Subject: New robot arm for our loading cells

We build loading cells for small sheet-metal shops and sell them through dealers. We need our own small six-axis robot arm with a vacuum tool, to lift sheets off a stack and lay them in a press or a marking machine. We expect to sell 1,000 a year.

The arm must carry 5 kg at its flange, tool included, with the load's centre up to 80 mm in front of the flange and 50 mm off its axis. Reach from the first axis to the wrist centre is 940 mm. The vacuum tool must hold sheets of 1.5 kg in any attitude. The arm should swing half a turn in 1.5 s at full load and reach, cover at least 300° round its base, and return to a point within ±0.1 mm.

Two people put it on the table, so it may weigh 60 kg with its tool. The table has four M12 threads on a 195 mm square. The base, with its plug, must stay within 350 x 260 mm. The tool face is ISO 9409-1-31.5-4-M5.

Our cabinet drives 220 V servo motors, 2.2 kW in all. Its two leads, one for power and one for signals, are 13 and 10 mm thick and end in one size 10B industrial connector. Vacuum comes from our ejector, 0.6 bar below atmosphere, in a 6 mm tube.

The shops are dry, but there is oil mist and metal dust. The three main axes need fixed end stops that hold if a drive pushes against them at full torque.

Our dealers do the repairs. They must be able to change a worn wrist cable without touching the wiring in the base, and to set every axis back to zero without measuring instruments.

We can pay about €4,500 for the arm and tool, without cabinet or pendant.

**Design reasoning**

**What 5 kg at full stretch asks of each joint**

The worst static case is the arm straight out and level, with the load's centre 80 mm past the flange. I estimate 10.2 kg for the lower arm with its reducer parts, 5.7 kg for the elbow, 2.6 kg for the forearm and 1.5 kg for the wrist. The shoulder then holds (10.2 × 0.20 + 5.7 × 0.43 + 2.6 × 0.70 + 1.5 × 0.88 + 5 × 1.01) × 9.81 = 124 N m. One more kilogram at the elbow costs 4.2 N m there, and one at the wrist 8.6 N m.

| Axis | Needs, static | Drive | Gives, rated |
|---|---|---|---|
| J1 | no gravity load | 750 W, 81 to 1 | 150 N m |
| J2 | 124 N m | 750 W, 81 to 1 | 2.39 × 81 × 0.8 = 155 N m |
| J3 | 47 N m | 400 W, 81 to 1 | 1.27 × 81 × 0.8 = 82 N m |
| J4 | 9 N m | 100 W, 75 to 1 | 16 N m |
| J5 | 9 N m | 100 W, 50 to 1 | 11 N m |
| J6 | 2.5 N m | 50 W, 50 to 1 | 5.4 N m |

J1 is sized by the swing. Inertia at full reach is about 13 kg m², so 150 N m gives 11.5 rad/s². The arm reaches 237°/s in 0.36 s, and half a turn takes 180/237 + 0.36 = 1.1 s.

The main bearings are those inside the reducers. Their tilting moments have to be agreed with the suppliers.

**Keeping the middle of the base free for cables**

A J1 motor on the axis would be simplest. But it is 99 mm long, the reducer sits only 100 mm above the foot, and the motor would close the way that every wire needs. I put the motor on the turret, 54 mm to one side. A 27-tooth pinion drives an 81-tooth gear, which turns a hollow 27 to 1 reducer. The harness rises through a liner of 24 mm bore.

The motor stands 1 mm from the turret's cheek. A catalogue frame of 80 mm would cut 3 mm into it, so J1 and J2 share a motor with a 72 mm frame, built to order. At 2,000 motors a year that is reasonable, but it ties us to one supplier.

**One arm beside the elbow**

A forked lower arm would carry the elbow on both sides, at the price of a second beam and second bearings. A single beam leaves the other side free for the J2 and J3 motors, which lie on their axes and drive straight into their reducers. The beam's centre lies 104 mm to the side just past mid-length. The twist there at J2's peak is 460/1.01 × 0.104 = 47 N m, which is small for a closed iron section of 74 x 50 mm with 8 mm walls. The same hollow carries the conduit, which enters and leaves through an open scoop over each hub.

**Three motors for the wrist**

Driving J5 and J6 from the elbow through shafts and bevel gears would take their motors off the wrist. At the shoulder that saves only (0.62 × (0.76 − 0.43) + 0.51 × (0.85 − 0.43)) × 9.81 = 4 N m, and each added mesh puts play straight into the tool. So the J5 motor lies across the forearm's fork, 87 mm behind its axis, with a 1 to 1 belt. The J6 motor sits inside the wrist body and drives its gearhead directly. The J4 motor is offset by 40.1 mm and drives a hollow reducer by belt, which leaves a 14 mm bore for the wrist leads.

**Iron below the elbow, aluminium beyond it**

The 60 kg limit leaves room for ductile iron in the base, turret and lower arm, where stiffness counts and weight adds little torque. Elbow housing, forearm and wrist body are A356 aluminium. The forearm is thinnest where it measures 41 mm outside and 31 mm inside. If J3's peak of 245 N m all goes into the load, that section sees 128 N m, or 128,000/4,555 = 28 MPa.

The price rules out milling these shapes from solid. At 1,000 a year all six are cored castings, mostly with 1° to 2° of draft and 2.5 mm of stock on machined faces. The covers are ABS mouldings of three shapes, one of which serves both sides of the wrist. Flat metal parts are laser-cut and round ones turned.

**Stops that hold a full-torque push**

J1 has to pass 300°, and a narrow stop leaves it 340°. A 24 mm polyurethane buffer under the turret meets a 7 mm web on the base at ±170.3°. Peak torque gives 370/0.091 = 4.1 kN. It acts 12 mm below the collar of a 12 mm steel pin: 4,100 × 12/170 = 289 MPa. With the 460 N m that the same motor gives J2, it would be 357 MPa. 42CrMo4 carries either if ordered quenched and tempered, with a yield of 750 MPa. J2 meets its buffers at −101° and +83°, and J3 its block at −83° and +97°. They take 460/0.0765 = 6.0 kN and 245/0.064 = 3.8 kN; the strength of the lugs and seats behind them has yet to be worked out.

An unbraked run at full speed is another matter. J1 then carries about 110 J. The pin is meant to bend before the castings yield, which a crash test must prove, and pin and buffer are replaced.

**Holding an oily sheet**

Four 36 mm bellows cups on a 70 mm square pull 4 × 34 = 136 N. With the sheet upright and oily, at the friction of 0.1 usual for oil, plain lips would hold 14 N against its 15 N. In the swing, 1.1 m out, speeding up adds 11.5 × 1.1 = 12.7 m/s² and turning at 237°/s, or 4.14 rad/s, adds 4.14² × 1.1 = 18.9 m/s². In the worst attitude the sheet pulls sideways with 1.5 × √(9.81² + 12.7² + 18.9²) = 37 N and would slip off them. So the cups have cleated lips for oily sheet, and each must be rated on oil for at least 2 × 37/4 = 18.5 N sideways. With only a sheet to carry, J1 could speed up faster, so the controller must cap it at 11.5 rad/s²; moves of J2 and J3 and emergency stops are still to be calculated. Sprung stems with 10 mm of stroke let the cups settle on a stack. One 6 mm hose runs through the lower arm to a manifold on the forearm, and four 4 mm hoses go on to the cups.

**Wires that twist, and leads that are replaced**

Under J1 the wires lie in a loose open coil that winds up and lets out. Its slack also lets the base's tray be drawn out with its board. J5 and J6 each have their own lead, with plugs under the elbow's rear cap and at the motors. That is where wires flex most, so these leads are spare parts.

**Assembly and repair**

The J1 reducer goes into the turret from below. The turret is lowered onto the base and screwed from inside it. Then follow the J2 reducer, both large motors, the lower arm, the elbow built on the bench, the forearm and the wrist. The harness is drawn in before the base and covers are closed. J1 to J3 have grease ports on both sides of the reducer, so fresh grease pushes out the old. A 4 mm gauge pin across the joint sets J1 to J5 to their reference positions, and a 4 mm key sets J6.

**Check against the brief**

- Payload 5 kg at the stated offset: met on static torque at every axis; J5 is closest, 9 of 11 N m. Bearing moments and fast moves are to be tested.
- Reach 940 mm: met, 90 + 396.5 + √(450² + 57²) = 940.1 mm. With a round 395 mm between the lower arm's axes it would be missed by 1.4 mm.
- Sheets of 1.5 kg in any attitude: by the rating asked of the cleated cups, 4 × 18.5 = 74 N on oil against 37 N in J1's swing, where plain lips would hold 14 N; to be tested with oil, in the swing too.
- Half turn in 1.5 s: 1.1 s by calculation; to be tested.
- Swing of 300°: met, 340°.
- Return within ±0.1 mm: to be tested. Play in the J1 gears, as cut, is 0.14/40.5/27 × 940 = 0.12 mm in all at full reach. The reducers' lost motion comes on top: one arcminute at J1 makes 0.27 mm, so a limit must be agreed with the suppliers.
- Mass 60 kg: met, 53.6 kg with the tool.
- Base within 350 x 260 mm: met, 315 x 231 mm with plug and glands.
- Table threads, connector, leads and vacuum tube: met, with four 14 mm holes on a 195 mm square, size 10B, glands for 13 and 10 mm, and a 6 mm inlet.
- Tool face: met for pilot, screws, dowel and outside. The flange's rear 4 mm enclose the gearhead's 40 mm output and so measure 46 mm, on which tools that centre on the outside would not fit. Its front 6 mm are therefore turned down to the standard's 40 mm, and 2 mm of steel between the two keep the rim joined. The gearhead's screws lie on a circle of 30 mm, which leaves 20 − 15 − 3.75 = 1.25 mm of wall beside their heads; on the tool screws' 31.5 mm it would be 0.5 mm.
- 220 V and 2.2 kW: met, 2,150 W of motors.
- Oil mist and dust: shaft seals, closed covers and sleeved wires; to be tested.
- Stops at full torque: J1's pin holds by calculation; the web it pushes on, and how far the J2 and J3 polyurethane squeezes, are to be tested, and the strength of the lugs and seats behind it is still to be worked out.
- Wrist cable and zeroing: met, by plugs under the rear cap and a 4 mm pin and key.
- €4,500: not costed; suppliers' prices must be gathered and added up before release. Castings, moulded covers and shared motors serve it; the special motor frame works against it.

Weak spots that stay open: J4 to J6 have no fixed stops, so only the controller keeps them from overwinding their leads and hoses. With the forearm folded down and J4 turned, a wrist cover can meet the turret, so the controller must keep the wrist out of that zone. Both safeguards must be proved on the first arm. J3 and J5 reach top speed only at the motors' limit of 5,000 rpm.

design.py (build123d, millimetres) builds the pieces and their assembly, and ends with product, the parts list, where each made piece names the folder of its shop programs. Its other words: bodies: what moves as one, the first standing still; joins: how the copies of a body hold; joints: a tree, each at 0 in the pose drawn; stops: copies that meet at the end of a range; couples: gears, screws, belts and cables; springs: their two ends; order: each copy with the way it comes from, and how far; show: about six seconds of the product at work; stands: false if it is held, hung or bolted down; mounted: what a wall, door or bench holds; in_place: wound, tied or threaded where it sits; carries: the load of its use; yearly: how many are made in a year; spec: the ratings, loads, sizes and flows of such a product; drives: what moves each axis; tools: tool points with their payload; unit: two parts of one bought reducer or screw; harnesses: wires and cables with their ends, holds and runs, cut to length. Part 1 of 5:

FILE: design.py
"""Six-axis loading arm, 5 kg, 940 mm reach, with a four-cup vacuum tool."""

import math
from bisect import bisect
from collections import namedtuple
from functools import cache
from itertools import accumulate

from build123d import *


X, Y, Z = Vector(1, 0, 0), Vector(0, 1, 0), Vector(0, 0, 1)
UP, DOWN = (Align.CENTER, Align.CENTER, Align.MIN), (Align.CENTER, Align.CENTER, Align.MAX)

# Machined features. "way" points out of the metal, "at" and "points" lie on the finished face.
Pad = namedtuple("Pad", "name way at w h r over")  # a milled face, w x h with corners r, cleared to "over" above it
Seat = namedtuple("Seat", "name way at d depth")  # a bore, H7, with a lead-in
Holes = namedtuple("Holes", "name way points d depth kind")  # kind: drill, sink, ream, ream through, tap, tap through


def ring(centre, axis, pcd, count, start=0):
    """Points evenly spaced on a bolt circle about X, Y or Z."""
    u, v = (Y, Z) if axis == X else (X, Z) if axis == Y else (X, Y)
    turns = [math.radians(start + 360 * k / count) for k in range(count)]
    return [Vector(centre) + (u * math.cos(t) + v * math.sin(t)) * (pcd / 2) for t in turns]


def leaning(angle):
    """The way that lies so many degrees from +z toward +x."""
    return Z.rotate(Axis.Y, angle)


def swung(circles, angle):
    """Circles (x, z, r) turned about Y."""
    return [((p := Vector(x, 0, z).rotate(Axis.Y, angle)).X, p.Z, r) for x, z, r in circles]


def shifted(points, by):
    return [Vector(p) + by for p in points]


def round_pad(name, way, at, d, over):
    return Pad(name, way, at, d, d, d / 2, over)


def flanks(circles):
    """For an outline drawn anticlockwise round circles (x, y, r): the way that each straight side faces, in degrees."""
    pairs = zip(circles, circles[1:] + circles[:1])
    return [math.degrees(math.atan2(b[1] - a[1], b[0] - a[0]) - math.acos((a[2] - b[2]) / math.dist(a[:2], b[:2]))) for a, b in pairs]


def on_arc(circle, angle, inset=0):
    x, y, r = circle
    return x + (r - inset) * math.cos(math.radians(angle)), y + (r - inset) * math.sin(math.radians(angle)), angle


def on_flank(circles, k, part, inset):
    between = [a + (b - a) * part for a, b in zip(circles[k], circles[(k + 1) % len(circles)])]
    return on_arc(between, flanks(circles)[k], inset)


# ---------------------------------------------------------------- axes
SHOULDER_Z, SHOULDER_OFFSET = 270, 90
ARM_L, ELBOW_OFFSET, FOREARM_L, WRIST_L = 396.5, 57, 450, 83
POSE = {"J1": 0, "J2": 31, "J3": -59.5, "J4": 0, "J5": -58.5, "J6": 22}  # from arm upright, forearm level, flange forward
TRAVEL = {"J1": (-170, 170), "J2": (-98, 80), "J3": (-80, 95), "J4": (-180, 180), "J5": (-120, 120), "J6": (-360, 360)}
J2_STOPS, J3_STOPS = (-101, 83), (-83, 97)  # where the buffers are first touched

# ---------------------------------------------------------------- shop practice
STOCK, DRAFT = 2.5, 1.5  # on cast faces that are machined; degrees
SLOPE = math.tan(math.radians(DRAFT))
LEAD = 0.5  # lead-in chamfer
PLAY = 0.03  # off the diameter of a spigot
PRESS = 0.01  # on the diameter of a bearing's journal (k5) and of its seat (M7); more would use up a thin ring's clearance
TIGHT, FLOATING = 0.03, 0.02  # off a hole that grips a pin (P7); on a seat in which a bearing slides (G7)
GRINDING = 0.1  # left on a side for grinding
END_FLOAT = 0.3  # a support bearing stands off its shoulder, as the reducer's own bearing locates the shaft
GAP = 0.3  # between the fixed and the turning part of a bought unit
PITCH = {3: 0.5, 4: 0.7, 5: 0.8, 6: 1, 8: 1.25}
CLEAR = {3: 3.4, 4: 4.5, 5: 5.5, 6: 6.6}
CLINCH = {3: (4.2, 6.3, 1.5), 4: (5.4, 7.9, 2), 5: (6.4, 8.7, 2)}  # self-clinching nuts: shank, body, height
SEALING_T = 1  # copper washers, DIN 7603 A
DOWEL_D, DOWEL_L, DOWEL_ROOM = 5, 12, 7  # half of a pin is pressed home in one piece; the hole in the other is deeper
ZERO_D = 4  # an axis is zeroed with a gauge pin or key across its joint: J4 and J6 at a quarter turn, the others at 0

# ---------------------------------------------------------------- bought drives
Motor = namedtuple("Motor", "frame length flange_t pilot pilot_l pcd m screws shaft_d shaft_l cap_w cap_l rotor_d rotor_l")
MOTOR_72 = Motor(72, 99, 8, 60, 3, 80, 5, 4, 14, 40, 56, 22, 40, 38)
MOTOR_60 = Motor(60, 112, 7, 50, 3, 70, 5, 4, 14, 30, 50, 24, 32, 32)
MOTOR_40 = Motor(40, 95, 5, 30, 2.5, 46, 3, 2, 8, 20, 34, 14, 20, 22)  # 100 W with brake, of the short catalogue series
MOTOR_J6 = MOTOR_40._replace(length=79, rotor_l=14)  # 50 W with brake, of the same series
SHAFT_COLLAR, SHAFT_FLAT = 5, 3.5  # flange face to the shaft's shoulder; axis to the flat of the J6 shaft
ROTOR_Z = -14
MOTOR_GROOVES, MOTOR_GROOVE_PITCH, MOTOR_GROOVE_D = 5, 5.5, 2.4  # cooling ribs along the side that faces away from the plugs
KEY_W, KEY_L, KEY_SEAT, KEY_TOP, KEY_Z = 5, 20, 4, 9.3, 17.5  # DIN 6885 on a 14 mm shaft
SMALL_KEY_W, SMALL_KEY_L, SMALL_KEY_SEAT, SMALL_KEY_TOP, SMALL_KEYSEAT_L = 3, 6, 2.2, 5.4, 16  # JIS B 1301 on an 8 mm shaft, as frame 40 servos have it
Plug = namedtuple("Plug", "thread nut_d body_d rise reach mouth back")  # mouth: from the motor's axis; back: from its flange face
POWER_PLUG, ENCODER_PLUG = Plug(20, 24, 18, 28, 26, 50, 45), Plug(15, 19, 15, 24, 21, 42, 88)
SOCKET_BLOCK, SOCKET_SIDES = (2.5, 15, 12), (2.7, -4.1)  # on a frame 40 motor: height, width and length; power and encoder socket from its middle
J6_SOCKET_BACK = 48  # the J6 motor's sockets lie on the J5 axis and look out through the trunnion; those of J4 and J5 are on the encoder cap
SOCKET_40 = {MOTOR_40: Vector(MOTOR_40.cap_w / 2 + SOCKET_BLOCK[0], 0, MOTOR_40.cap_l / 2 - MOTOR_40.length), MOTOR_J6: Vector(MOTOR_J6.frame / 2 + SOCKET_BLOCK[0], 0, -J6_SOCKET_BACK)}
SOCKET_60 = (35, 7, -68)  # mouths of the sockets on a frame 60 motor
POWER_SOCKET, ENCODER_SOCKET = (10.2, 7.2, 6.2), (10.2, 4.4, 3.2)  # Micro-Fit 2x3, JST GH 7

# Each reducer is a casing, an output and an input; its bolt circles are those of its class, not of one supplier's drawing
Cycloid = namedtuple("Cycloid", "spigot spigot_l flange flange_t body body_h out out_h pcd n m out_pcd out_n")  # heights from the flange's seat
J2_UNIT = Cycloid(100, 19, 133, 8, 112, 27, 88, 32, 123, 12, 5, 68, 8)
J3_UNIT = Cycloid(78, 16, 98, 10, 78, 17, 64, 22, 88, 8, 4, 46, 6)
OUTPUT_M, OUTPUT_PILOT = 6, 3  # screws in a cycloidal reducer's output; depth of its recess in the link
INPUT_D, INPUT_END = 22, 10  # input gear's sleeve, and its length past the motor shaft
INPUT_SEAL, SLEEVE_SEAL, BEARING = (22, 35, 7), (32, 45, 7), (40, 52, 7)  # bore, outside, width; bearing 6808
CORD, GROOVE_DEPTH, GROOVE_W, GROOVE_AT = 2, 1.6, 2.6, 3  # O-rings on the spigots
GREASE_M, GREASE_WAY = 6, 5  # each cycloidal reducer has a port on its input side and one on its output side, so that fresh grease goes through it

RING_D, RING_Z0, RING_Z1, RING_PCD = 136, 110, 140, 124  # case of the J1 reducer
RING_SPIGOT, RING_SPIGOT_L = 100, 6
CARRIER_D, CARRIER_Z, CARRIER_PCD = 88, 100, 68
SUN_D, SUN_BORE, SUN_Z0, SUN_Z1, SUN_FLANGE, SUN_PILOT, SUN_PCD = 44, 34, 127, 156, 64, 40, 54
MODULE, GEAR_TEETH, PINION_TEETH, BACKLASH = 1, 81, 27, 0.07  # off each wheel's teeth as hobbed; they grow in the quench
GEAR_W, GEAR_SHOULDER = 12, 44
PINION_W, PINION_L, PINION_HUB = 14, 42, 24
J1_MOTOR_Y = -MODULE * (GEAR_TEETH + PINION_TEETH) / 2
SLEEVE_D, SLEEVE_BORE, SLEEVE_L, SLEEVE_FLANGE, SLEEVE_FLANGE_T = 32, 27, 86, 48, 4
SLEEVE_RELIEF = 0.25  # the flange lies below the carrier's seat, so that the carrier bears on the base alone; its O-ring holds the sleeve down
SLEEVE_NOSE, SLEEVE_NOSE_L, SLEEVE_PILOT_L = 28.8, 5, 12  # lead-in for a 32 mm lip, ISO 6194-1; the pilot centres the reducer before the lip touches
LINER_BORE, LINER_FLANGE, LINER_FLANGE_T, LINER_FLARE, LINER_BEND = 24, 42, 2, 5, 14  # keeps the harness off the steel, and ends below in a bell mouth

Wave = namedtuple("Wave", "body front back flange flange_t pcd n out out_h out_pcd out_n out_m")  # front, back, out_h: from the flange's seat
J4_UNIT = Wave(64, 17, 28.5, 84, 7, 74, 8, 54, 20, 40, 8, 3)
J5_UNIT = Wave(50, 7, 13, 62, 6, 56, 6, 40, 11, 33, 6, 4)  # flat size 17, 62 x 24
J4_BORE, J4_SHAFT, J4_INPUT_D, J4_INPUT_BACK, J4_INPUT_PCD = 19, 24, 32, 34, 25.5
J6_BODY, J6_BODY_H, J6_FLANGE_T, J6_SPIGOT, J6_OUT, J6_OUT_H, J6_OUT_PCD = 56, 15, 4, 52, 40, 23, 30

BELT_PITCH, BELT_W, BELT_BACK, BELT_LAND, BELT_TOOTH = 3, 6, 0.8, 0.38, 1.15  # HTD 3M
PULLEY_TEETH, J4_PULLEY_TEETH, J4_BELT_TEETH, J5_BELT_TEETH = 24, 36, 57, 82
J4_CENTRES, J5_CENTRES = 40.1, 87
PULLEY_FACE, PULLEY_RIM, J4_PULLEY_T = 7, 0.5, 9  # only the motors' pulleys have an outer flange: a belt slides sideways onto the driven one
J4_PULLEY_Z, J5_PULLEY_Z = 8.5, J5_UNIT.back + GAP + PULLEY_FACE / 2  # from the motor's flange face to the middle of its belt
J5_INPUT_D, J6_INPUT_D = 20, 16

# ---------------------------------------------------------------- base
FOOT_SQUARE, EAR_R, EAR_H, FOOT_T, FOOT_WAIST, WAIST_R = 195, 18, 17, 13, 105, 260
CONE = [(100, FOOT_T - 1), (88, 22), (78, 42), (72, 68), (69, 91)]  # radius, height
CONE_TOP, NECK_R, NECK_Z = 94, 50, CARRIER_Z + OUTPUT_PILOT
BASE_WALL, CONE_WALL, BASE_MOUTH_R, BASE_ROOF = 9, 16, 56, 81
BOX_X, BOX_W, BOX_H = 133, 130, 81
STOP_BLOCK = [(71, 122, 32, 126), (84, 116, 29, 138), (60, 80, 24, 91)]  # steps of the J1 stop: from x, to x, width, top
STOP_WEB, STOP_FLOOR = 7, 104  # the block's waist between two cradles, which let the buffer come round to the end of the range
J1_BUFFER_D, J1_BUFFER_BORE, J1_BUFFER_L, J1_BUFFER_X = 24, 11.7, 24, -92
J1_PIN_COLLAR, J1_PIN_COLLAR_T = 20, 2
J1_PIN_D, J1_PIN_ROOT_R, J1_PIN_SHANK, J1_PIN_SHANK_L = 12, 1.5, 16, 26  # in a crash the pin bends under its collar before web or turret yield, and is then renewed
J1_STOP = 180 - math.degrees(math.asin((J1_BUFFER_D + STOP_WEB) / 2 / -J1_BUFFER_X))
J1_ZERO_X = 77
PLATE_W, PLATE_H, PLATE_T, PLATE_Z = 124, 76, 4, 40
SOCKET_Z, SOCKET_CUT, SOCKET_SCREWS = 46, (64, 34), (83, 32)  # heavy-duty connector, size 10B
SOCKET_FLANGE_T, SOCKET_DEPTH = 5, 8
HOOD, HOOD_FROM, GLAND_APART, HOOD_GLAND_L = (73, 41, 42), 6, 20, 15
Gland = namedtuple("Gland", "x m flats cable")
SIGNAL_GLAND, MOTOR_GLAND = Gland(GLAND_APART, 16, 18, 10), Gland(-GLAND_APART, 20, 22, 13)
RATING_PLATE, RATING_AT = (46, 40, 0.8), Vector(104, BOX_W / 2, 46)

FOOT_FACE = Pad("underside", -Z, (10, 0, 0), 262, 240, 20, 4)
EAR_POINTS = ring((0, 0, EAR_H), Z, FOOT_SQUARE * math.sqrt(2), 4, 45)
EAR_FACES = [round_pad("ear", Z, p, 38, 4) for p in EAR_POINTS]
ANCHOR_M, ANCHOR_L = 12, 30
FOOT_HOLES = Holes("anchor holes", Z, EAR_POINTS, 14, EAR_H, "drill")
FOOT_DOWELS = Holes("locating holes", -Z, ring((0, 0, 0), Z, 220, 4, 45), 8, FOOT_T, "ream through")
NECK_FACE = round_pad("neck", Z, (0, 0, NECK_Z), 106, 4)
CARRIER_SEAT = Seat("carrier seat", Z, (0, 0, NECK_Z), CARRIER_D, OUTPUT_PILOT)
SLEEVE_SEAT = Seat("sleeve seat", Z, (0, 0, CARRIER_Z), SLEEVE_FLANGE, SLEEVE_FLANGE_T)
ROOF_FACE = round_pad("screw seat", -Z, (0, 0, BASE_ROOF), 88, 4)
LINER_SEAT = Seat("liner seat", Z, Z * (CARRIER_Z - SLEEVE_FLANGE_T), LINER_FLANGE, LINER_FLANGE_T)
BASE_PASSAGE = Seat("cable way", Z, LINER_SEAT.at - Z * LINER_FLANGE_T, 36, LINER_SEAT.at.Z - LINER_FLANGE_T - BASE_ROOF)
DRAIN_SEAT = Holes("drain seal", Z, ring((0, 0, CARRIER_Z), Z, CARRIER_PCD, 1, 45), 12, GROOVE_DEPTH, "sink")  # between two screws of the carrier
DRAIN_AT = Vector(61, DRAIN_SEAT.points[0].Y, 88)  # beside the stop block
DRAIN_WAY = Holes("drain way", Z, DRAIN_SEAT.points, GREASE_M, CARRIER_Z - DRAIN_AT.Z + GREASE_M / 2, "sink")
DRAIN_FACE = Holes("seat of the drain plug", X, [DRAIN_AT + X * 8], 11, 8, "sink")
J1_DRAIN = Holes("J1 drain", X, [DRAIN_AT], GREASE_M, 11, "tap")
DRAIN_BORE = Holes("drain bore", X, [DRAIN_AT], GREASE_WAY, DRAIN_AT.X - DRAIN_SEAT.points[0].X, "drill")
CARRIER_HOLES = Holes("carrier screws", -Z, ring((0, 0, BASE_ROOF), Z, CARRIER_PCD, 8, 22.5), CLEAR[OUTPUT_M], CARRIER_Z - BASE_ROOF, "drill")
CARRIER_DOWEL = Holes("dowel", Z, ring((0, 0, CARRIER_Z), Z, CARRIER_PCD, 1), DOWEL_D, DOWEL_L / 2, "ream")
BOX_FACE = Pad("connector face", X, (BOX_X, 0, PLATE_Z), 140, 92, 5, 4)
BOX_WINDOW = Pad("window", X, (BOX_X - 14, 0, PLATE_Z), 102, 58, 6, 14)
BOX_THREADS = Holes("plate screws", X, [Vector(BOX_X, y, PLATE_Z + z) for y in (-56.5, 56.5) for z in (-32, 32)], 4, 7.5, "tap")
BASE_EARTH = Holes("earth", X, [Vector(108, 42, 61)], 5, 9, "tap")
BASE_EARTH_FACE = round_pad("earth boss", X, BASE_EARTH.points[0], 14, 4)
RATING_FACE = Pad("rating plate", Y, RATING_AT, 54, 48, 6, 4)
RATING_THREADS = Holes("rating plate", Y, [RATING_AT + (x, 0, z) for x in (-19, 19) for z in (-16, 16)], 3, 5, "tap")
STOP_CRADLES = [Pad("buffer cradle", Z, (J1_BUFFER_X * math.cos(math.radians(J1_STOP)), s * (STOP_WEB / 2 + 17), STOP_FLOOR), J1_BUFFER_D + 3, 34, J1_BUFFER_D / 2 + 1, 36) for s in (-1, 1)]
BASE_ZERO = Holes("J1 zero", Z, [Vector(J1_ZERO_X, 0, STOP_BLOCK[0][3])], ZERO_D, 8, "ream")

TRAY_T, TRAY_Z, TRAY_W, TRAY_TAB, TRAY_TOP = 2, 17, 96, 13, 40
TRAY_PLAN = [(34, 22), (70, TRAY_W / 2)]
BOARD, BOARD_X, BOARD_LIFT, BOARD_SCREWS = (50, 92, 1.6), 97, 6, (42, 84)
CELL_X, CELL_PEG = 14.5, (6, 23.2)  # AA holder and its two pegs
BASE_CLIP_AT, EARTH_AT = Vector(42, -4, TRAY_Z + TRAY_T), Vector(60, 8, TRAY_Z + TRAY_T)
LOCK_WASHER_T = 0.6
HARNESS_D, BUNDLE_D, BRANCH_D, LEADS_D = 19, 13, 6, 5
CLIP_W, CLIP_WALL, CLIP_LEGS, CLIP_TAIL = 10, 1.5, 2, 4.8

# ---------------------------------------------------------------- turret
RIM_R, RIM_H, DRUM_R, DRUM_TOP = 82, 11, 70, 186
OUTLET_D, OUTLET_Z = 44, 195  # collar on the drum, where the harness comes out through a bung that turns with the turret
OUTLET_BUNG_SQUEEZE = 0.5  # on the diameter
OUTLET_BUNG_L, OUTLET_BUNG_LIP, OUTLET_HOLES = 7, 1.5, [(0, 5, 11), (4, -5.5, BRANCH_D), (-4, -5.5, BRANCH_D)]  # x, y and size for the trunk and the branches to J1 and J2
GEAR_ROOM_R, GEAR_ROOM_Z0, GEAR_ROOM_Z1, HUB_Z = 60, 159, 173, 170
J1_PAD_Z, J1_PAD_T, J1_PAD_W, PINION_ROOM_R, BULGE_R = 202, 13, 72, 17, 26
SHOULDER = Vector(-SHOULDER_OFFSET, 0, SHOULDER_Z)
BOSS_R, CHEEK_Y0, CHEEK_Y1, CHEEK_BORDER, CHEEK_SINK = 73, -17, 23, 6, 2.5
CHEEK = [(-SHOULDER_OFFSET, SHOULDER_Z, BOSS_R), (-99, 147, 9), (-72, 147, 9)]
GUSSET, GUSSET_T = [(-SHOULDER_OFFSET, SHOULDER_Z, BOSS_R - 3), (-50, 184, 4), (63, 184, 4)], 12
ARCH = [(-47, 196, 12), (8, 203, 20)]  # way for the harness
J2_MOTOR_Y, J2_SEAT_Y = -18, 17
LIFT_X, LIFT_Y, LIFT_Z, LIFT_R = 38, 98, 150, 6
J2_BUFFER, BUFFER_APART, J2_BUFFER_R, J2_BUFFER_Y = (22, 18, 18), 10, 76.5, 35
FAN_ANGLE = 43  # from the arm's centre line to each flat of its stop
BUFFER_WAYS = [leaning(stop + s * (FAN_ANGLE - 90)) for s, stop in zip((-1, 1), J2_STOPS)]  # front and rear: each buffer stands along the path of the flat that meets it
BUFFER_SEATS = [SHOULDER + Y * J2_BUFFER_Y + way.rotate(Axis.Y, 90 * s) * J2_BUFFER_R - way * J2_BUFFER[2] for s, way in zip((-1, 1), BUFFER_WAYS)]
SEAT_CORNERS = [[((p := at + way * (STOCK - 2) + way.cross(Y) * side).X, p.Z, 2) for side in (-8, 8)] for way, at in zip(BUFFER_WAYS, BUFFER_SEATS)]
LEDGE = [*SEAT_CORNERS[0], (-88, 162, 4), (-54, 162, 4), (-54, 180, 4)]  # rib behind the front buffer
PILLAR = [*SEAT_CORNERS[1], (-80, 186, 2), (-30, 182, 2)]  # under the rear one
SPACER_D, SPACER_L = 6, 4  # steel tubes in the buffers, which their screws clamp
J2_ZERO_R, J2_ZERO_T = 80, 10
J2_ZERO_LUG = [(0, J2_ZERO_R, 6.5), (-4, J2_ZERO_R - 12, 7), (4, J2_ZERO_R - 12, 7)]

TURRET_FACE = Pad("underside", -Z, (-14, 0, RING_Z1), 200, 170, 80, 4)
RING_SEAT = Seat("reducer seat", -Z, (0, 0, RING_Z1), RING_SPIGOT, GEAR_ROOM_Z0 - RING_Z1 + 1)
RING_THREADS = Holes("reducer screws", -Z, [p for p in ring((0, 0, RING_Z1), Z, RING_PCD, 16) if abs(p.X) > 1], 5, 12, "tap")
HUB_FACE = round_pad("bearing boss", -Z, (0, 0, HUB_Z), 72, 4)
GEAR_BEARING_SEAT = Seat("bearing seat", -Z, (0, 0, HUB_Z), BEARING[1] + FLOATING, BEARING[2] - 1 + END_FLOAT)
SLEEVE_SEAL_SEAT = Seat("seal seat", -Z, (0, 0, HUB_Z + GEAR_BEARING_SEAT.depth), SLEEVE_SEAL[1], SLEEVE_SEAL[2] + 0.5)
SEAL_TOP = SLEEVE_SEAL_SEAT.at[2] + SLEEVE_SEAL_SEAT.depth
SLEEVE_PASSAGE = Seat("bung seat", -Z, (0, 0, SEAL_TOP), SLEEVE_D, OUTLET_Z - SEAL_TOP)
J1_PIN_SEAT = Seat("stop pin hole", -Z, Vector(J1_BUFFER_X, 0, RING_Z1), J1_PIN_SHANK - TIGHT, J1_PIN_SHANK_L + 2)
RIM_ZERO = Holes("J1 zero", -Z, [Vector(J1_ZERO_X, 0, RING_Z1)], ZERO_D, RIM_H + 1, "ream through")
J1_MOTOR_AT = Vector(0, J1_MOTOR_Y, J1_PAD_Z)
J1_MOTOR_FACE = Pad("J1 motor pad", Z, J1_MOTOR_AT, 100, J1_PAD_W + 1, 1, 6)
J1_MOTOR_SEAT = Seat("J1 motor pilot", Z, J1_MOTOR_AT, MOTOR_72.pilot, MOTOR_72.pilot_l + GROOVE_DEPTH)  # an O-ring lies under the pilot
J1_MOTOR_THREADS = Holes("J1 motor screws", Z, ring(J1_MOTOR_AT, Z, MOTOR_72.pcd, 4, 45), MOTOR_72.m, 8.5, "tap")
J2_MOTOR_AT = SHOULDER + Y * J2_MOTOR_Y
J2_MOTOR_FACE = Pad("J2 motor pad", -Y, J2_MOTOR_AT, 118, 88, 10, 4)
J2_MOTOR_SEAT = Seat("J2 motor pilot", -Y, J2_MOTOR_AT, MOTOR_72.pilot, MOTOR_72.pilot_l + 0.5)
J2_MOTOR_THREADS = Holes("J2 motor screws", -Y, ring(J2_MOTOR_AT, Y, MOTOR_72.pcd, 4, 45), MOTOR_72.m, 8, "tap")
J2_FLANGE_FACE = round_pad("reducer flange", Y, SHOULDER + Y * J2_SEAT_Y, J2_UNIT.flange + 1, 7)
J2_UNIT_SEAT = Seat("reducer seat", Y, J2_FLANGE_FACE.at, J2_UNIT.spigot, J2_UNIT.spigot_l + 3)
J2_UNIT_THREADS = Holes("reducer screws", Y, ring(J2_FLANGE_FACE.at, Y, J2_UNIT.pcd, J2_UNIT.n, 180 / J2_UNIT.n), J2_UNIT.m, 14, "tap")
J2_SEAL_SEAT = Seat("seal seat", Y, J2_UNIT_SEAT.at - Y * J2_UNIT_SEAT.depth, INPUT_SEAL[1], INPUT_SEAL[2] + 0.5)
J2_SHAFT_HOLE = Seat("shaft hole", Y, J2_SEAL_SEAT.at - Y * J2_SEAL_SEAT.depth, 30, 3)
J2_GREASE = Holes("J2 grease port", -Y, [J2_MOTOR_AT - X * 46], GREASE_M, 13, "tap through")
J1_GREASE = [Holes("J1 grease port", way, [Vector(at)], GREASE_M, 13, "tap through") for way, at in ((-Y, (0, -80, 180)), (Y, (0, 71, 168)))]
J1_GREASE_FACES = [round_pad("grease port", h.way, h.points[0], 15, 4) for h in J1_GREASE]
LIFT_THREADS = [Holes("transport threads", Y * s, [Vector(x, LIFT_Y * s, LIFT_Z) for x in (-LIFT_X, LIFT_X)], 5, 10, "tap") for s in (-1, 1)]
BUFFER_FACES = [Pad(f"{name} buffer seat", way, at, 26, J2_BUFFER[0] + 1, 0.1, 4) for name, way, at in zip(("front", "rear"), BUFFER_WAYS, BUFFER_SEATS)]
BUFFER_THREADS = [Holes("J2 buffer", f.way, [f.at + Y * (s * BUFFER_APART / 2) for s in (-1, 1)], 4, 10, "tap") for f in BUFFER_FACES]
TURRET_ZERO_FACE = Pad("zero lug", -Y, SHOULDER + (0, CHEEK_Y1 - J2_ZERO_T, BOSS_R + 10), 40, 20, 8, CHEEK_Y1 - J2_ZERO_T + 1)
TURRET_ZERO = Holes("J2 zero", Y, [SHOULDER + (0, CHEEK_Y1, J2_ZERO_R)], ZERO_D, J2_ZERO_T, "ream through")
TURRET_CLIP_AT = [Vector(-8, 44, 189), Vector(54, -23, 189)]
TURRET_EARTH_AT = Vector(30, 50, 189)
TURRET_EARTH_FACE = round_pad("earth boss", Z, TURRET_EARTH_AT, 18, 4)
TURRET_CLIP_THREADS = Holes("cable clips and earth", Z, [*TURRET_CLIP_AT, TURRET_EARTH_AT], 5, 8.5, "tap")

# ---------------------------------------------------------------- lower arm: origin on J2, z toward J3
ARM_ROWS = [  # along the arm; inner and outer side; front and back; fullness; parting
    (0, 54, 116, -48, 48, 3.6, 0), (70, 61, 127, -41, 49, 3.4, 0), (125, 70, 130, -32, 50, 3.2, 0), (175, 76, 130, -27, 50, 3.2, 0),
    (230, 79, 129, -25, 49, 3.2, 0), (285, 78, 124, -27, 48, 3.2, 0), (340, 73, 116, -32, 47, 3.3, 0), (ARM_L, 68, 106, -44, 45, 3.5, 0)]
ARM_WALL, HUB_FLOOR = 8, 14
ELBOW = Vector(0, 0, ARM_L)
HUB2_R, HUB2_Y = 54, J2_SEAT_Y + J2_UNIT.out_h - OUTPUT_PILOT
J3_MOTOR_Y, J3_SEAT_Y = 12, 44
HUB3_R, HUB3_Y = 51, J3_SEAT_Y + J3_UNIT.out_h - OUTPUT_PILOT
ARM_SLANTS = [[(76, -60), (110, 20), (131, 92)], [(81, 455), (101, ARM_L), (121, 325)]]  # y, z of the outer side over each hub
SCOOP2, SCOOP3, SCOOP_Y = [(0, 0, 44), (0, 42, 26)], [(0, ARM_L, 39), (0, ARM_L - 22, 27)], 150
FAN_R, FAN_Y, ARM_STOP_Y = 85, 64, 26
ARM_FAN = [*swung([(-2, FAN_R - 1, 2)], FAN_ANGLE), (0, -10, FAN_R + 8), *swung([(2, FAN_R - 1, 2)], -FAN_ANGLE)]
ARM_STOP = [(0, 50, 7), *swung([(-2, 64, 2)], FAN_ANGLE), *ARM_FAN, *swung([(2, 64, 2)], -FAN_ANGLE)]
J3_STOP, J3_STOP_AT, J3_STOP_APART, BUFFER_R = (32, 13, 20), Vector(10, 69, ARM_L - 64), 12, 3
TONGUE_H, TONGUE_MOAT = J3_STOP[2] - SPACER_L, 8
J3_ZERO_AT, J3_ZERO_T = Vector(-59, 0, 6), 10
ARM_BOSSES, ARM_BOSS_APART = [Vector(0, 131.5, 92), Vector(0, 121, 322)], 36

HUB_FACES = [round_pad("shoulder hub", -Y, Y * HUB2_Y, 134, HUB2_Y - ARM_STOP_Y + 1), round_pad("elbow hub", -Y, ELBOW + Y * HUB3_Y, 106, 4.5)]
HUB_SEATS = [Seat("reducer pilot", -Y, at, u.out, OUTPUT_PILOT) for at, u in ((Y * HUB2_Y, J2_UNIT), (ELBOW + Y * HUB3_Y, J3_UNIT))]
HUB_DOWELS = [Holes("dowel", -Y, ring(s.at + Y * OUTPUT_PILOT, Y, u.out_pcd, 1), DOWEL_D, DOWEL_ROOM, "ream") for s, u in zip(HUB_SEATS, (J2_UNIT, J3_UNIT))]
SCOOP_FACES = [round_pad("screw seat", Y, s.at + Y * HUB_FLOOR, d, 4) for s, d in zip(HUB_SEATS, (81, 60))]
HUB_HOLES = [Holes("hub screws", Y, ring(f.at, Y, u.out_pcd, u.out_n, 180 / u.out_n), CLEAR[OUTPUT_M], HUB_FLOOR - OUTPUT_PILOT, "drill") for f, u in zip(SCOOP_FACES, (J2_UNIT, J3_UNIT))]
HUB_SEAL_SEATS = [Seat("O-ring recess", -Y, s.at + Y * OUTPUT_PILOT, 32, GROOVE_DEPTH) for s in HUB_SEATS]  # inside the circle of screws
HUB_GREASE = [Holes("grease port", Y, [f.at], GREASE_M, HUB_FLOOR - OUTPUT_PILOT, "tap through") for f in SCOOP_FACES]
ARM_POST_AT, ARM_EARTH_AT = (Vector(x, HUB2_Y + HUB_FLOOR, 49) for x in (-9, 9))
ARM_POST_FACE = Pad("post and earth seat", Y, (ARM_POST_AT + ARM_EARTH_AT) / 2 - Z * 4, 36, 24, 9, 4)
ARM_POST_THREADS = Holes("clip post and earth", Y, [ARM_POST_AT, ARM_EARTH_AT], 5, 8.5, "tap")
TONGUE = Pad("tongue", -Y, J3_STOP_AT - Y * TONGUE_H, 20, 8, BUFFER_R, TONGUE_H)
TONGUE_FACE = Pad("top of the tongue", -Y, TONGUE.at, 42, 22, 6, 4)
J3_STOP_THREADS = Holes("J3 stop", -Y, ring(TONGUE.at, Y, J3_STOP_APART, 2), 4, 7, "tap")
EAR_FACE = Pad("zero ear", -Y, ELBOW + J3_ZERO_AT + Y * HUB3_Y, 30, 30, 8, 4.5)
ARM_ZEROS = [Holes("J2 zero", -Y, [Vector(0, ARM_STOP_Y, J2_ZERO_R)], ZERO_D, 8, "ream"), Holes("J3 zero", -Y, [EAR_FACE.at], ZERO_D, J3_ZERO_T, "ream through")]
ARM_BOSS_THREADS = [Holes("accessory threads", Y, ring(at, Y, ARM_BOSS_APART, 2), 4, 6, "tap") for at in ARM_BOSSES]

# ---------------------------------------------------------------- elbow housing: origin on J3, -x along the forearm
NOSE_X, NOSE_WALL, ELBOW_WALL = -117, 18, 5
NOSE = Vector(NOSE_X, 0, ELBOW_OFFSET)
ELBOW_ROWS = [  # along the forearm; underside and top; both sides; fullness; parting
    (NOSE_X - 3, 14, 100, -43, 43, 2, 0), (-110, 13, 104, -43, 43, 2.1, 0), (-98, 10, 116, -45, 45, 2.4, 0), (-82, 4, 126, -48, 48, 2.7, 0),
    (-48, -14, 138, -50, 50, 3.2, 0), (-18, -26, 140, -51, 51, 3.8, 0), (30, -16, 140, -51, 51, 4, 0), (67, 33, 140, -51, 51, 4, 0)]
BARREL_R, BARREL_Y, SIDE_Y = 55, 62, -64
TEARDROP = [(0, 0, 58), (-37, 70, 19)]
CAP_LAND, CAP_EDGE = 7.5, 3.7  # width of the face under a cap; its screws from the edge
REAR_TILT, REAR_WALL = 37, 10
REAR = Plane(Pos(-16, 0, 137) * Rot(0, 90 - REAR_TILT, 0))  # the slanted face; its x runs down the slope
REAR_RIM = [(14, 21, 14), (14, -21, 14), (110, -31, 16), (110, 31, 16)]
TOP_PADS = [(-77, 132, 17), (-35, 144, 29)]  # x, height, half width
TOP_PLATEAU = [(-80, 122, 5), (-52, 122, 5), (-30, 136, 5), (-48, 134, 5)]
SIDE_PAD = (-79, 55, 26, 26, 5)
J4_ZERO_R, J4_ZERO_BACK = 49, 4
LUG_FORMS = [[(-22, -42, 2), (-7, -67, 4), (-2, -69, 2), (-2, -46, 2)], [(2, -40, 2), (2, -66, 2), (6, -63, 4), (18, -28, 2)]]  # lower and upper lug, each from the end of the J3 stop on which its flat lies
ELBOW_LUGS = [swung([(J3_STOP_AT.X + s * J3_STOP[0] / 2 + x, z, r) for x, z, r in form], -stop) for s, form, stop in zip((-1, 1), LUG_FORMS, J3_STOPS)]
GLAND_AT, GLAND_SCREWS, GLAND_T, GLAND_L = Vector(-18, 52, 78), 40, 3, 22
POST_X, POST_R = -72, 7  # posts of the J4 motor plate
POST_POINTS = ring((POST_X, 0, ELBOW_OFFSET), X, J4_UNIT.pcd, 4, 45)[:2]

Cap = namedtuple("Cap", "levels blend wall flare screws cove", defaults=[None])  # levels: height, tilt, outline; flare: of the notch round each screw
REAR_COVE = [(41, 16, 8), (70, 12, 8), (70, 50, 8), (31, 50, 8)]  # y, z: a hollow along each flank, which leaves a low shoulder at the rim
SIDE_CAP = Cap([(0, 0, TEARDROP), (47, 0, [(3, -2, 48), (-25, 50, 13)]), (59, 0, [(3, -2, 38), (-19, 38, 8)])], 8, 2.5, 5,
               [on_arc(TEARDROP[0], a, CAP_EDGE) for a in (205, 280, 355)] + [on_flank(TEARDROP, k, t, CAP_EDGE) for k, t in ((0, 0.6), (1, 0.45))])
REAR_CAP = Cap([(0, 0, REAR_RIM), (19, 2, [(21, 18, 13), (21, -18, 13), (104, -27, 15), (104, 27, 15)]), (31, 5, [(35, 15, 8), (35, -15, 8), (98, -22, 9), (98, 22, 9)])], 8, 2.5, 7,
               [on_flank(REAR_RIM, k, t, CAP_EDGE) for k, t in ((0, 0.05), (0, 0.95), (1, 0.45), (2, 0.1), (2, 0.9), (3, 0.55))], REAR_COVE)
CAP_FLOOR, NOTCH_W = 2.5, 7

NOSE_FACE = round_pad("nose", -X, NOSE, 100, 4)
J4_UNIT_SEAT = Seat("reducer seat", -X, NOSE, J4_UNIT.body, J4_UNIT.back + 2)
J4_UNIT_THREADS = Holes("reducer screws", -X, ring(NOSE, X, J4_UNIT.pcd, J4_UNIT.n, 22.5), 3, 10, "tap")
POST_RELIEF = Holes("post relief", -X, shifted(POST_POINTS, X * (NOSE_X - POST_X)), CLEAR[5], 31, "sink")
POST_THREADS = Holes("motor plate screws", -X, shifted(POST_RELIEF.points, X * POST_RELIEF.depth), 5, POST_X - NOSE_X - POST_RELIEF.depth, "tap through")
POST_FACES = [round_pad("post", X, p, 2 * POST_R + 1, 3) for p in POST_POINTS]
BARREL_FACE = Pad("barrel", Y, (-2, BARREL_Y, 2), 160, 130, 30, 4)
J3_FLANGE_FACE = round_pad("reducer flange", Y, Y * J3_SEAT_Y, J3_UNIT.flange + 1, BARREL_Y - J3_SEAT_Y)
J3_UNIT_SEAT = Seat("reducer seat", Y, J3_FLANGE_FACE.at, J3_UNIT.spigot, J3_UNIT.spigot_l + 3)
J3_UNIT_THREADS = Holes("reducer screws", Y, ring(J3_FLANGE_FACE.at, Y, J3_UNIT.pcd, J3_UNIT.n, 180 / J3_UNIT.n), J3_UNIT.m, 12, "tap")
J3_SEAL_SEAT = Seat("seal seat", Y, J3_UNIT_SEAT.at - Y * J3_UNIT_SEAT.depth, INPUT_SEAL[1], INPUT_SEAL[2] + 0.5)
J3_SHAFT_HOLE = Seat("shaft hole", Y, J3_SEAL_SEAT.at - Y * J3_SEAL_SEAT.depth, 30, 3)
J3_MOTOR_THREADS = Holes("J3 motor screws", -Y, ring(Y * J3_MOTOR_Y, Y, MOTOR_60.pcd, 4, 45), MOTOR_60.m, 8.2, "tap")  # blind: the grease room lies behind
J3_GREASE = Holes("J3 grease port", -Z, [J3_SEAL_SEAT.at + (0, 1.5, 1 - BARREL_R)], GREASE_M, 14, "tap")  # under the barrel, midway between two reducer screws; it opens behind the reducer
J3_GREASE_FACE = Pad("flat for the grease plug", -Z, J3_GREASE.points[0] + Y * 14, 40, 46, 0.1, 4)
ELBOW_ZEROS = [Holes("J3 zero", Y, [J3_ZERO_AT + Y * BARREL_Y], ZERO_D, 8, "ream"), Holes("J4 zero", -X, [NOSE + (J4_ZERO_BACK, 0, J4_ZERO_R)], ZERO_D, 6, "ream")]
ELBOW_CLIP_FACE = round_pad("clip seat", -Y, Vector(-12, J3_MOTOR_Y, 47), 30, 4)
ELBOW_CLIP_THREAD = Holes("cable clip", -Y, [ELBOW_CLIP_FACE.at], 5, 8, "tap")
GLAND_FACE = Pad("gland pad", Y, GLAND_AT, 58, 36, 10, 4)
GLAND_HOLE = Holes("cable way", Y, [GLAND_AT], 20, 12, "drill")
GLAND_THREADS = Holes("gland screws", Y, ring(GLAND_AT, Y, GLAND_SCREWS, 2), 4, 9, "tap through")
SIDE_FACE = Pad("side cap face", -Y, (0, SIDE_Y, 15), 126, 158, 20, 4)
SIDE_THREADS = Holes("side cap screws", -Y, [Vector(x, SIDE_Y, z) for x, z, _ in SIDE_CAP.screws], 3, 7, "tap")
J3_MOTOR_FACE = Pad("J3 motor pad", -Y, Y * J3_MOTOR_Y, 86, 70, 20, 4)
J3_MOTOR_SEAT = Seat("J3 motor pilot", -Y, J3_MOTOR_FACE.at, MOTOR_60.pilot, MOTOR_60.pilot_l + 0.5)
REAR_FACE = Pad("rear cap face", REAR.z_dir, REAR.origin + REAR.x_dir * 66, 176, 106, 10, 8)
REAR_THREADS = Holes("rear cap screws", REAR.z_dir, [REAR.from_local_coords((x, y, 0)) for x, y, _ in REAR_CAP.screws], 3, 6.5, "tap")
GATE_RELIEF = Holes("relief for the gate mark of the cap", REAR.z_dir, [REAR.origin + REAR.x_dir * (max(x + r for x, _, r in REAR_RIM) - 1.5)], 5.5, 0.3, "sink")
TOP_FACES = [Pad("load pad", Z, (x, 0, z), 18, 2 * w + 8, 6, 4) for x, z, w in TOP_PADS]
TOP_THREADS = [Holes("load pad", Z, [Vector(x, y, z) for y in (6 - w, w - 6)], 4, 6, "tap") for x, z, w in TOP_PADS]

# ---------------------------------------------------------------- forearm: origin at the wrist centre, x toward the elbow
BAND_L, COLLAR_D, COLLAR_SKIRT, COLLAR_RECESS = 32, 84, 81, 2
ROOT_X, ROOT_R, ROOT_T, ROOT_PCD, ROOT_PILOT = FOREARM_L + NOSE_X - BAND_L, 43, 8, 70, 56
TUBE_ROOT = [(ROOT_X - 8, ROOT_R), (286, 39), (277, 32), (262, 28.5)]  # x, radius
TUBE_NECK, NECK_BEAD = [(156, 20.5), (146, 22), (139, 26.5), (133, 31)], [(129, 29.8), (124, 29)]
TUBE_ROOM = [(ROOT_X + 6, 21), (272, 21), (255, 23), (156, 15.5), (142, 17.5), (128, 24), (100, 24)]
BUNG_X, BUNG_L, BUNG_D, BUNG_APART = 143, 12, (36, 32), 10  # closed round the wrist leads and pushed in from the motor bay; 1 larger than the cored neck
FORK = [(0, 0, 41), (J5_CENTRES, 0, 35)]
FORK_Y, FORK_GAP_Y, CROTCH_X, CROTCH_R, FORK_SINK = 48, 30, 60, 13, 2
FORK_WALL, FORK_FLOOR_Y = 4.5, 37
WRIST_COVER = Cap([(0, 0, FORK), (13, 0, [(x, z, r - 1.5) for x, z, r in FORK])], 5, 2, 1.5,
                  [on_arc(FORK[0], 180, CAP_EDGE), on_arc(FORK[1], 0, CAP_EDGE)] + [on_flank(FORK, k, t, CAP_EDGE) for k in (0, 1) for t in (0, 1)])
TUBE_D, TUBE_BORE, TUBE_L, TUBE_FLANGE, TUBE_PCD = 17, 14, 90, 33, 25  # sleeve in J4; a wrist plug passes it beside the other lead
J4_PLATE_T, J5_PLATE_T, SLOT_TRAVEL = 3, 5, 4  # the J5 plate is aluminium, and leads its motor's heat into the fork

ROOT_FACE = round_pad("root", X, (ROOT_X, 0, 0), 112, 4)
ROOT_SEAT = Seat("root pilot", X, ROOT_FACE.at, ROOT_PILOT, OUTPUT_PILOT + 0.5)
ROOT_HOLES = Holes("root screws", X, ring(ROOT_FACE.at, X, ROOT_PCD, 4, 45), CLEAR[5], ROOT_T, "drill")
ROOT_DOWEL = Holes("dowel", X, ring(ROOT_FACE.at, X, ROOT_PCD, 1, 90), DOWEL_D, DOWEL_ROOM, "ream")
ROOT_NOTCHES = [Pad("screw notch", Y * math.copysign(1, p.Y), (ROOT_X - ROOT_T - 11, math.copysign(abs(p.Y) - 4.7, p.Y), p.Z), 22, 14.5, 3, 19) for p in ROOT_HOLES.points]  # the fork bars the way to round counterbores
NECK_NOTCHES = [Pad("neck notch", Y * s, (143, 15 * s, 24 * t), 12, 12, 3, 14) for s in (-1, 1) for t in (-1, 1)]
FORK_FACES = [Pad("cover face", Y * s, (40, FORK_Y * s, 0), 172, 90, 35, 4) for s in (-1, 1)]
FORK_THREADS = [Holes("cover screws", Y * s, [Vector(x, FORK_Y * s, z) for x, z, _ in WRIST_COVER.screws], 3, 7, "tap") for s in (-1, 1)]
FORK_FLOORS = [round_pad("cheek floor", Y * s, Y * (FORK_FLOOR_Y * s), J5_UNIT.flange + 1, 4) for s in (-1, 1)]
FORK_SHELVES = [Pad("shelf", Y * s, (55, FORK_FLOOR_Y * s, 0), 30, 46, 6, 4) for s in (-1, 1)]
J5_UNIT_SEAT = Seat("reducer seat", Y, Y * FORK_FLOOR_Y, J5_UNIT.body, 2 * FORK_FLOOR_Y)
J5_UNIT_THREADS = Holes("reducer screws", Y, ring(J5_UNIT_SEAT.at, Y, J5_UNIT.pcd, J5_UNIT.n), 3, 8, "tap through")
TRUNNION_BEARING_SEAT = Seat("bearing seat", -Y, -Y * FORK_FLOOR_Y, BEARING[1] - PRESS, 5.5)
J5_PLATE_THREADS = Holes("motor plate screws", Y, [Vector(54, FORK_FLOOR_Y, z) for z in (-13, 13)], 4, 8, "tap through")
FORK_CLIP_THREAD = Holes("cable clips", -Y, [Vector(54, -FORK_FLOOR_Y, z) for z in (15, -15)], 5, 8, "tap through")
FORK_BOSS = Holes("accessory thread", Z, [Vector(84, 12, 36.5)], 4, 4, "tap")
FORK_BOSS_R, FORK_BOSS_H, FORK_BOSS_TAIL = 7, 6, [(84, 9, 2.5), (84, -13, 4)]  # a round head, and a tail that widens from its waist
MANIFOLD_FACE = round_pad("manifold seat", Z, (130, 0, 31.5), 15, 3)
MANIFOLD_THREAD = Holes("manifold", Z, [Vector(MANIFOLD_FACE.at)], 4, 11, "tap through")
ROOT_ZERO = Holes("J4 zero", X, [Vector(ROOT_X, J4_ZERO_R, 0)], ZERO_D, ROOT_T, "ream through")
J5_ZERO_R = 35
FORK_ZERO = Holes("J5 zero", -Y, [Vector(J5_ZERO_R, -FORK_FLOOR_Y, 0)], ZERO_D, FORK_FLOOR_Y - FORK_GAP_Y, "ream through")

# ---------------------------------------------------------------- wrist and tool: origin at the wrist centre, -z toward the flange
WRIST_R, WRIST_Y, WRIST_NOSE, WRIST_NOSE_W, WRIST_ROOM = 40, 28, 52, 70, 21.5
WRIST_WALL, SOCKET_GROOVE = 4, (SOCKET_BLOCK[1] + 4, 3)  # the J6 motor slides in unplugged, with its socket block in the groove
TRUNNION_PILOT, TRUNNION_BORE, TRUNNION_HEAD, TRUNNION_PCD = 22, 18, 44, 31
TRUNNION_L = FORK_FLOOR_Y - TRUNNION_BEARING_SEAT.depth + END_FLOAT + BEARING[2] - WRIST_Y
WRIST_SIDES = [Pad("side", Y * s, (0, WRIST_Y * s, -6), 90, 102, 10, 4) for s in (-1, 1)]
WRIST_PILOTS = [Seat("pilot", Y * s, Y * (WRIST_Y * s), TRUNNION_PILOT, 8) for s in (-1, 1)]
J5_OUT_SEAT = Seat("reducer pilot", Y, Y * WRIST_Y, J5_UNIT.out, WRIST_Y - FORK_FLOOR_Y + J5_UNIT.out_h)
J5_OUT_HOLES = Holes("reducer screws", Y, ring(Y * WRIST_Y, Y, J5_UNIT.out_pcd, J5_UNIT.out_n), CLEAR[J5_UNIT.out_m], 8, "drill")
WRIST_ACCESS = Holes("access holes and counterbores", -Y, shifted(J5_OUT_HOLES.points, -Y * 2 * WRIST_Y), 8, 2 * WRIST_Y - J5_OUT_SEAT.depth - 3, "sink")
TRUNNION_THREADS = Holes("trunnion screws", -Y, ring(-Y * WRIST_Y, Y, TRUNNION_PCD, 3, 90), 3, 8, "tap through")
WRIST_FACE = Pad("nose", -Z, (0, 0, -WRIST_NOSE), 80, 70, 5, 4)
J6_UNIT_SEAT = Seat("gearhead seat", -Z, WRIST_FACE.at, J6_SPIGOT, WRIST_NOSE - J6_SOCKET_BACK + 0.5)
J6_UNIT_THREADS = Holes("gearhead screws", -Z, [Vector(x, y, -WRIST_NOSE) for x in (-28, 28) for y in (-21, 21)], 4, 10, "tap")
WRIST_ZERO = Holes("J5 zero", -Y, [Vector(0, -WRIST_Y, J5_ZERO_R)], ZERO_D, 3, "ream")
NOSE_ZERO = Pad("J6 zero slot", -Z, (-WRIST_NOSE_W / 2 - 1, 0, 7 - WRIST_NOSE), 7, ZERO_D, 1.5, 7)

FLANGE_D, FLANGE_T, FLANGE_PCD, FLANGE_PILOT, FLANGE_M = 46, 12, 31.5, 20, 5  # ISO 9409-1-31.5-4-M5
FLANGE_FRONT_D, FLANGE_FRONT_L = 40, 6  # tools may centre on it; the rim behind it is wider, as it encloses the gearhead's output
FLANGE_GRIP = WRIST_L - WRIST_NOSE - J6_OUT_H
ADAPTER_T, TOOL_PLATE, TOOL_PLATE_T, STEM_SQUARE = 10, 86, 8, 70
ROD_D, ROD_TOP, STEM_TRAVEL, BUSH_M, BUSH_HEAD, STEM_HEX, BLOCK_Z0, BLOCK_Z1, PORT_Z = 5, 13, 10, 8, 4, 12, -67, -46, -56  # from the top of the tool plate
CUP_D, CUP_DISC, CUP_DISC_T, CUP_H, NUT_H, FITTING_L = 36, 27, 7, 18, 4.7, 10
CLEATS, CLEAT_W, CLEAT = 12, 1.2, [(13.5, 14), (13.5, 17.7), (16.5, 17.7), (16.5, 17)]  # ribs inside a cup's lip, which grip through oil: radius, and depth below the disc
HOSE_D, MANIFOLD_L, MANIFOLD_PITCH, MANIFOLD_AXIS = (6, 4), 34, 9, Vector(0, -14, 10)  # supply and branches; the axis from its screw
HOSE_BUNDLE_D = 9.5
SPRING_D, SPRING_WIRE, SPRING_COILS, SPRING_FREE = 9, 0.7, 14, 42
SPRING_L = -BLOCK_Z1 - TOOL_PLATE_T - BUSH_HEAD


# ---------------------------------------------------------------- sculpted bodies
def section(x, y0, y1, z0, z1, n, mid, slope):
    """The outline across X at x: y0 to y1 wide at height mid, z0 to z1 high. n: 2 an ellipse, 3 full, 6 nearly square; (above, below) if they differ. Both halves lean in from mid by slope, the draft."""
    y, half, edges = (y0 + y1) / 2, (y1 - y0) / 2, []
    for high, power in zip((z1 - mid, z0 - mid), n if isinstance(n, tuple) else (n, n)):
        lean = min(slope * abs(high), 0.6 * half)
        turns = [k * math.pi / 400 for k in range(401)]
        rise = [abs(math.sin(t)) ** (2 / power) if 0 < k < 400 else 0 for k, t in enumerate(turns)]
        fine = [Vector(x, y + (half - lean * r) * math.copysign(abs(math.cos(t)) ** (2 / power), math.cos(t)), mid + high * r) for t, r in zip(turns, rise)]
        run = [0, *accumulate((b - a).length for a, b in zip(fine, fine[1:]))]
        spots = [(bisect(run, s := run[-1] * k / 12) - 1, s) for k in range(1, 12)]
        points = [fine[0], *(fine[i] + (fine[i + 1] - fine[i]) * ((s - run[i]) / (run[i + 1] - run[i])) for i, s in spots), fine[-1]]
        ways = [Vector(0, -lean, way * high).normalized() * (run[-1] / 12) for way in (1, -1)]
        edges.append(Edge.make_spline(points, ways, parameters=list(range(13)), scale=False))
    return Wire(edges)


def even(rows):
    """Rows at even steps, on curves that pass through the given ones and never overshoot them: a loft through uneven sections bulges."""
    flat = [(*r[:5], *(r[5] if isinstance(r[5], tuple) else (r[5], r[5])), r[6]) for r in rows]
    steps = [math.hypot(b[0] - a[0], max(abs(v - u) for u, v in zip(a[1:5], b[1:5]))) for a, b in zip(flat, flat[1:])]
    rates = [[(v - u) / h for u, v in zip(a, b)] for a, b, h in zip(flat, flat[1:], steps)]
    slopes = [rates[0], *([2 * p * q / (p + q) if p * q > 0 else 0 for p, q in zip(a, b)] for a, b in zip(rates, rates[1:])), rates[-1]]
    out, count = [], min(max(round(sum(steps) / 15), 20), 40)
    for i in range(count):
        s, k = i * sum(steps) / (count - 1), 0
        while k < len(steps) - 1 and s > steps[k]:
            s, k = s - steps[k], k + 1
        t, h = s / steps[k], steps[k]
        r = [(1 + 2 * t) * (1 - t) ** 2 * a + t * (1 - t) ** 2 * h * p + t * t * (3 - 2 * t) * b + t * t * (t - 1) * h * q for a, b, p, q in zip(flat[k], flat[k + 1], slopes[k], slopes[k + 1])]
        out.append((*r[:5], (r[5], r[6]), r[7]))
    return out


def body(rows, at, wall=0):
    """A smooth solid through rows (x, y0, y1, z0, z1, n, mid), laid out on the plane at; with wall, the room inside it."""
    slope = lambda k, i: (rows[min(k + 1, len(rows) - 1)][i] - rows[max(k - 1, 0)][i]) / (rows[min(k + 1, len(rows) - 1)][0] - rows[max(k - 1, 0)][0])
    inner = [(r[0], *(r[i] + wall * math.hypot(1, slope(k, i)) * (1 if i % 2 else -1) for i in range(1, 5)), *r[5:]) for k, r in enumerate(rows)]
    return Solid.make_loft([at * section(*r, SLOPE) for r in even(inner)])


# ---------------------------------------------------------------- features
def facing(way, at=(0, 0, 0)):
    """The plane through at that looks along way; its x is the piece's x, or y if it looks along x."""
    return Plane(origin=at, x_dir=Y if abs(way.X) > 0.999 else X - way * way.X, z_dir=way)


def across(y):
    """The plane at y, with the piece's x and z as its axes."""
    return Plane.XZ.offset(-y)


def outline(circles, inset=0):
    """The face inside a band stretched round circles (x, y, r)."""
    ways, edges = flanks(circles), []
    for k, circle in enumerate(circles):
        start, sweep = ways[k - 1], (ways[k] - ways[k - 1]) % 360
        edges.append(Edge.make_three_point_arc(*(on_arc(circle, start + sweep * t, inset)[:2] for t in (0, 0.5, 1))))
        edges.append(Edge.make_line(on_arc(circle, ways[k], inset)[:2], on_arc(circles[(k + 1) % len(circles)], ways[k], inset)[:2]))
    return Face(Wire(edges))


def oblong(x, y, w, h, r):
    """The corner circles of a rounded rectangle."""
    return [(x + u * (w / 2 - r), y + v * (h / 2 - r), r) for u, v in ((1, 1), (-1, 1), (-1, -1), (1, -1))]


def drafted(circles, *ys, inset=0, draft=DRAFT, widest=0, mode=Mode.ADD):
    """A prism along y through the given stations, drawn in from its widest one."""
    loft([across(y) * outline(circles, inset + abs(y - widest) * math.tan(math.radians(draft))) for y in ys], ruled=True, mode=mode)


def ridged(circles, y0, y1):
    """A prism along y whose ends fall away from x = 0, for a pattern that draws along x."""
    with BuildPart(mode=Mode.PRIVATE) as prism:
        extrude(across(y0) * outline(circles), y1 - y0, dir=Y)
        for y, way in ((y0, -1), (y1, 1)):
            for side in (-1, 1):
                split(bisect_by=Plane(Y * y, z_dir=(side * SLOPE, way, 0)), keep=Keep.BOTTOM)
    add(prism.part)


def turned(*points, mode=Mode.ADD):
    """A body of revolution about z from its (radius, z) corners; a third number rounds a corner."""
    half = Face(Wire.make_polygon([(r, 0, z) for r, z, *_ in points]))
    for r, z, blend in (corner for corner in points if len(corner) == 3):
        half = half.fillet_2d(blend, half.vertices().sort_by_distance((r, 0, z))[:1])
    revolve(half, Axis.Z, mode=mode)


def rod(d, z0, z1, mode=Mode.ADD):
    with Locations((0, 0, z0)):
        Cylinder(d / 2, z1 - z0, align=UP, mode=mode)


def boss(way, at, d, length, stock=STOCK):
    """A round cast boss whose face will be machined at at."""
    with Locations(facing(way, Vector(at) + way * stock)):
        Cone(d / 2 + length * SLOPE, d / 2, length, align=DOWN)


def face_off(*pads):
    rooms = []
    for pad in pads:
        with BuildPart(mode=Mode.PRIVATE) as room:
            with BuildSketch(facing(pad.way, pad.at)):
                if pad.w == pad.h == 2 * pad.r:
                    Circle(pad.r)
                else:
                    RectangleRounded(pad.w, pad.h, pad.r)
            extrude(amount=pad.over)
        rooms.append(room.part)
    add(rooms, mode=Mode.SUBTRACT)
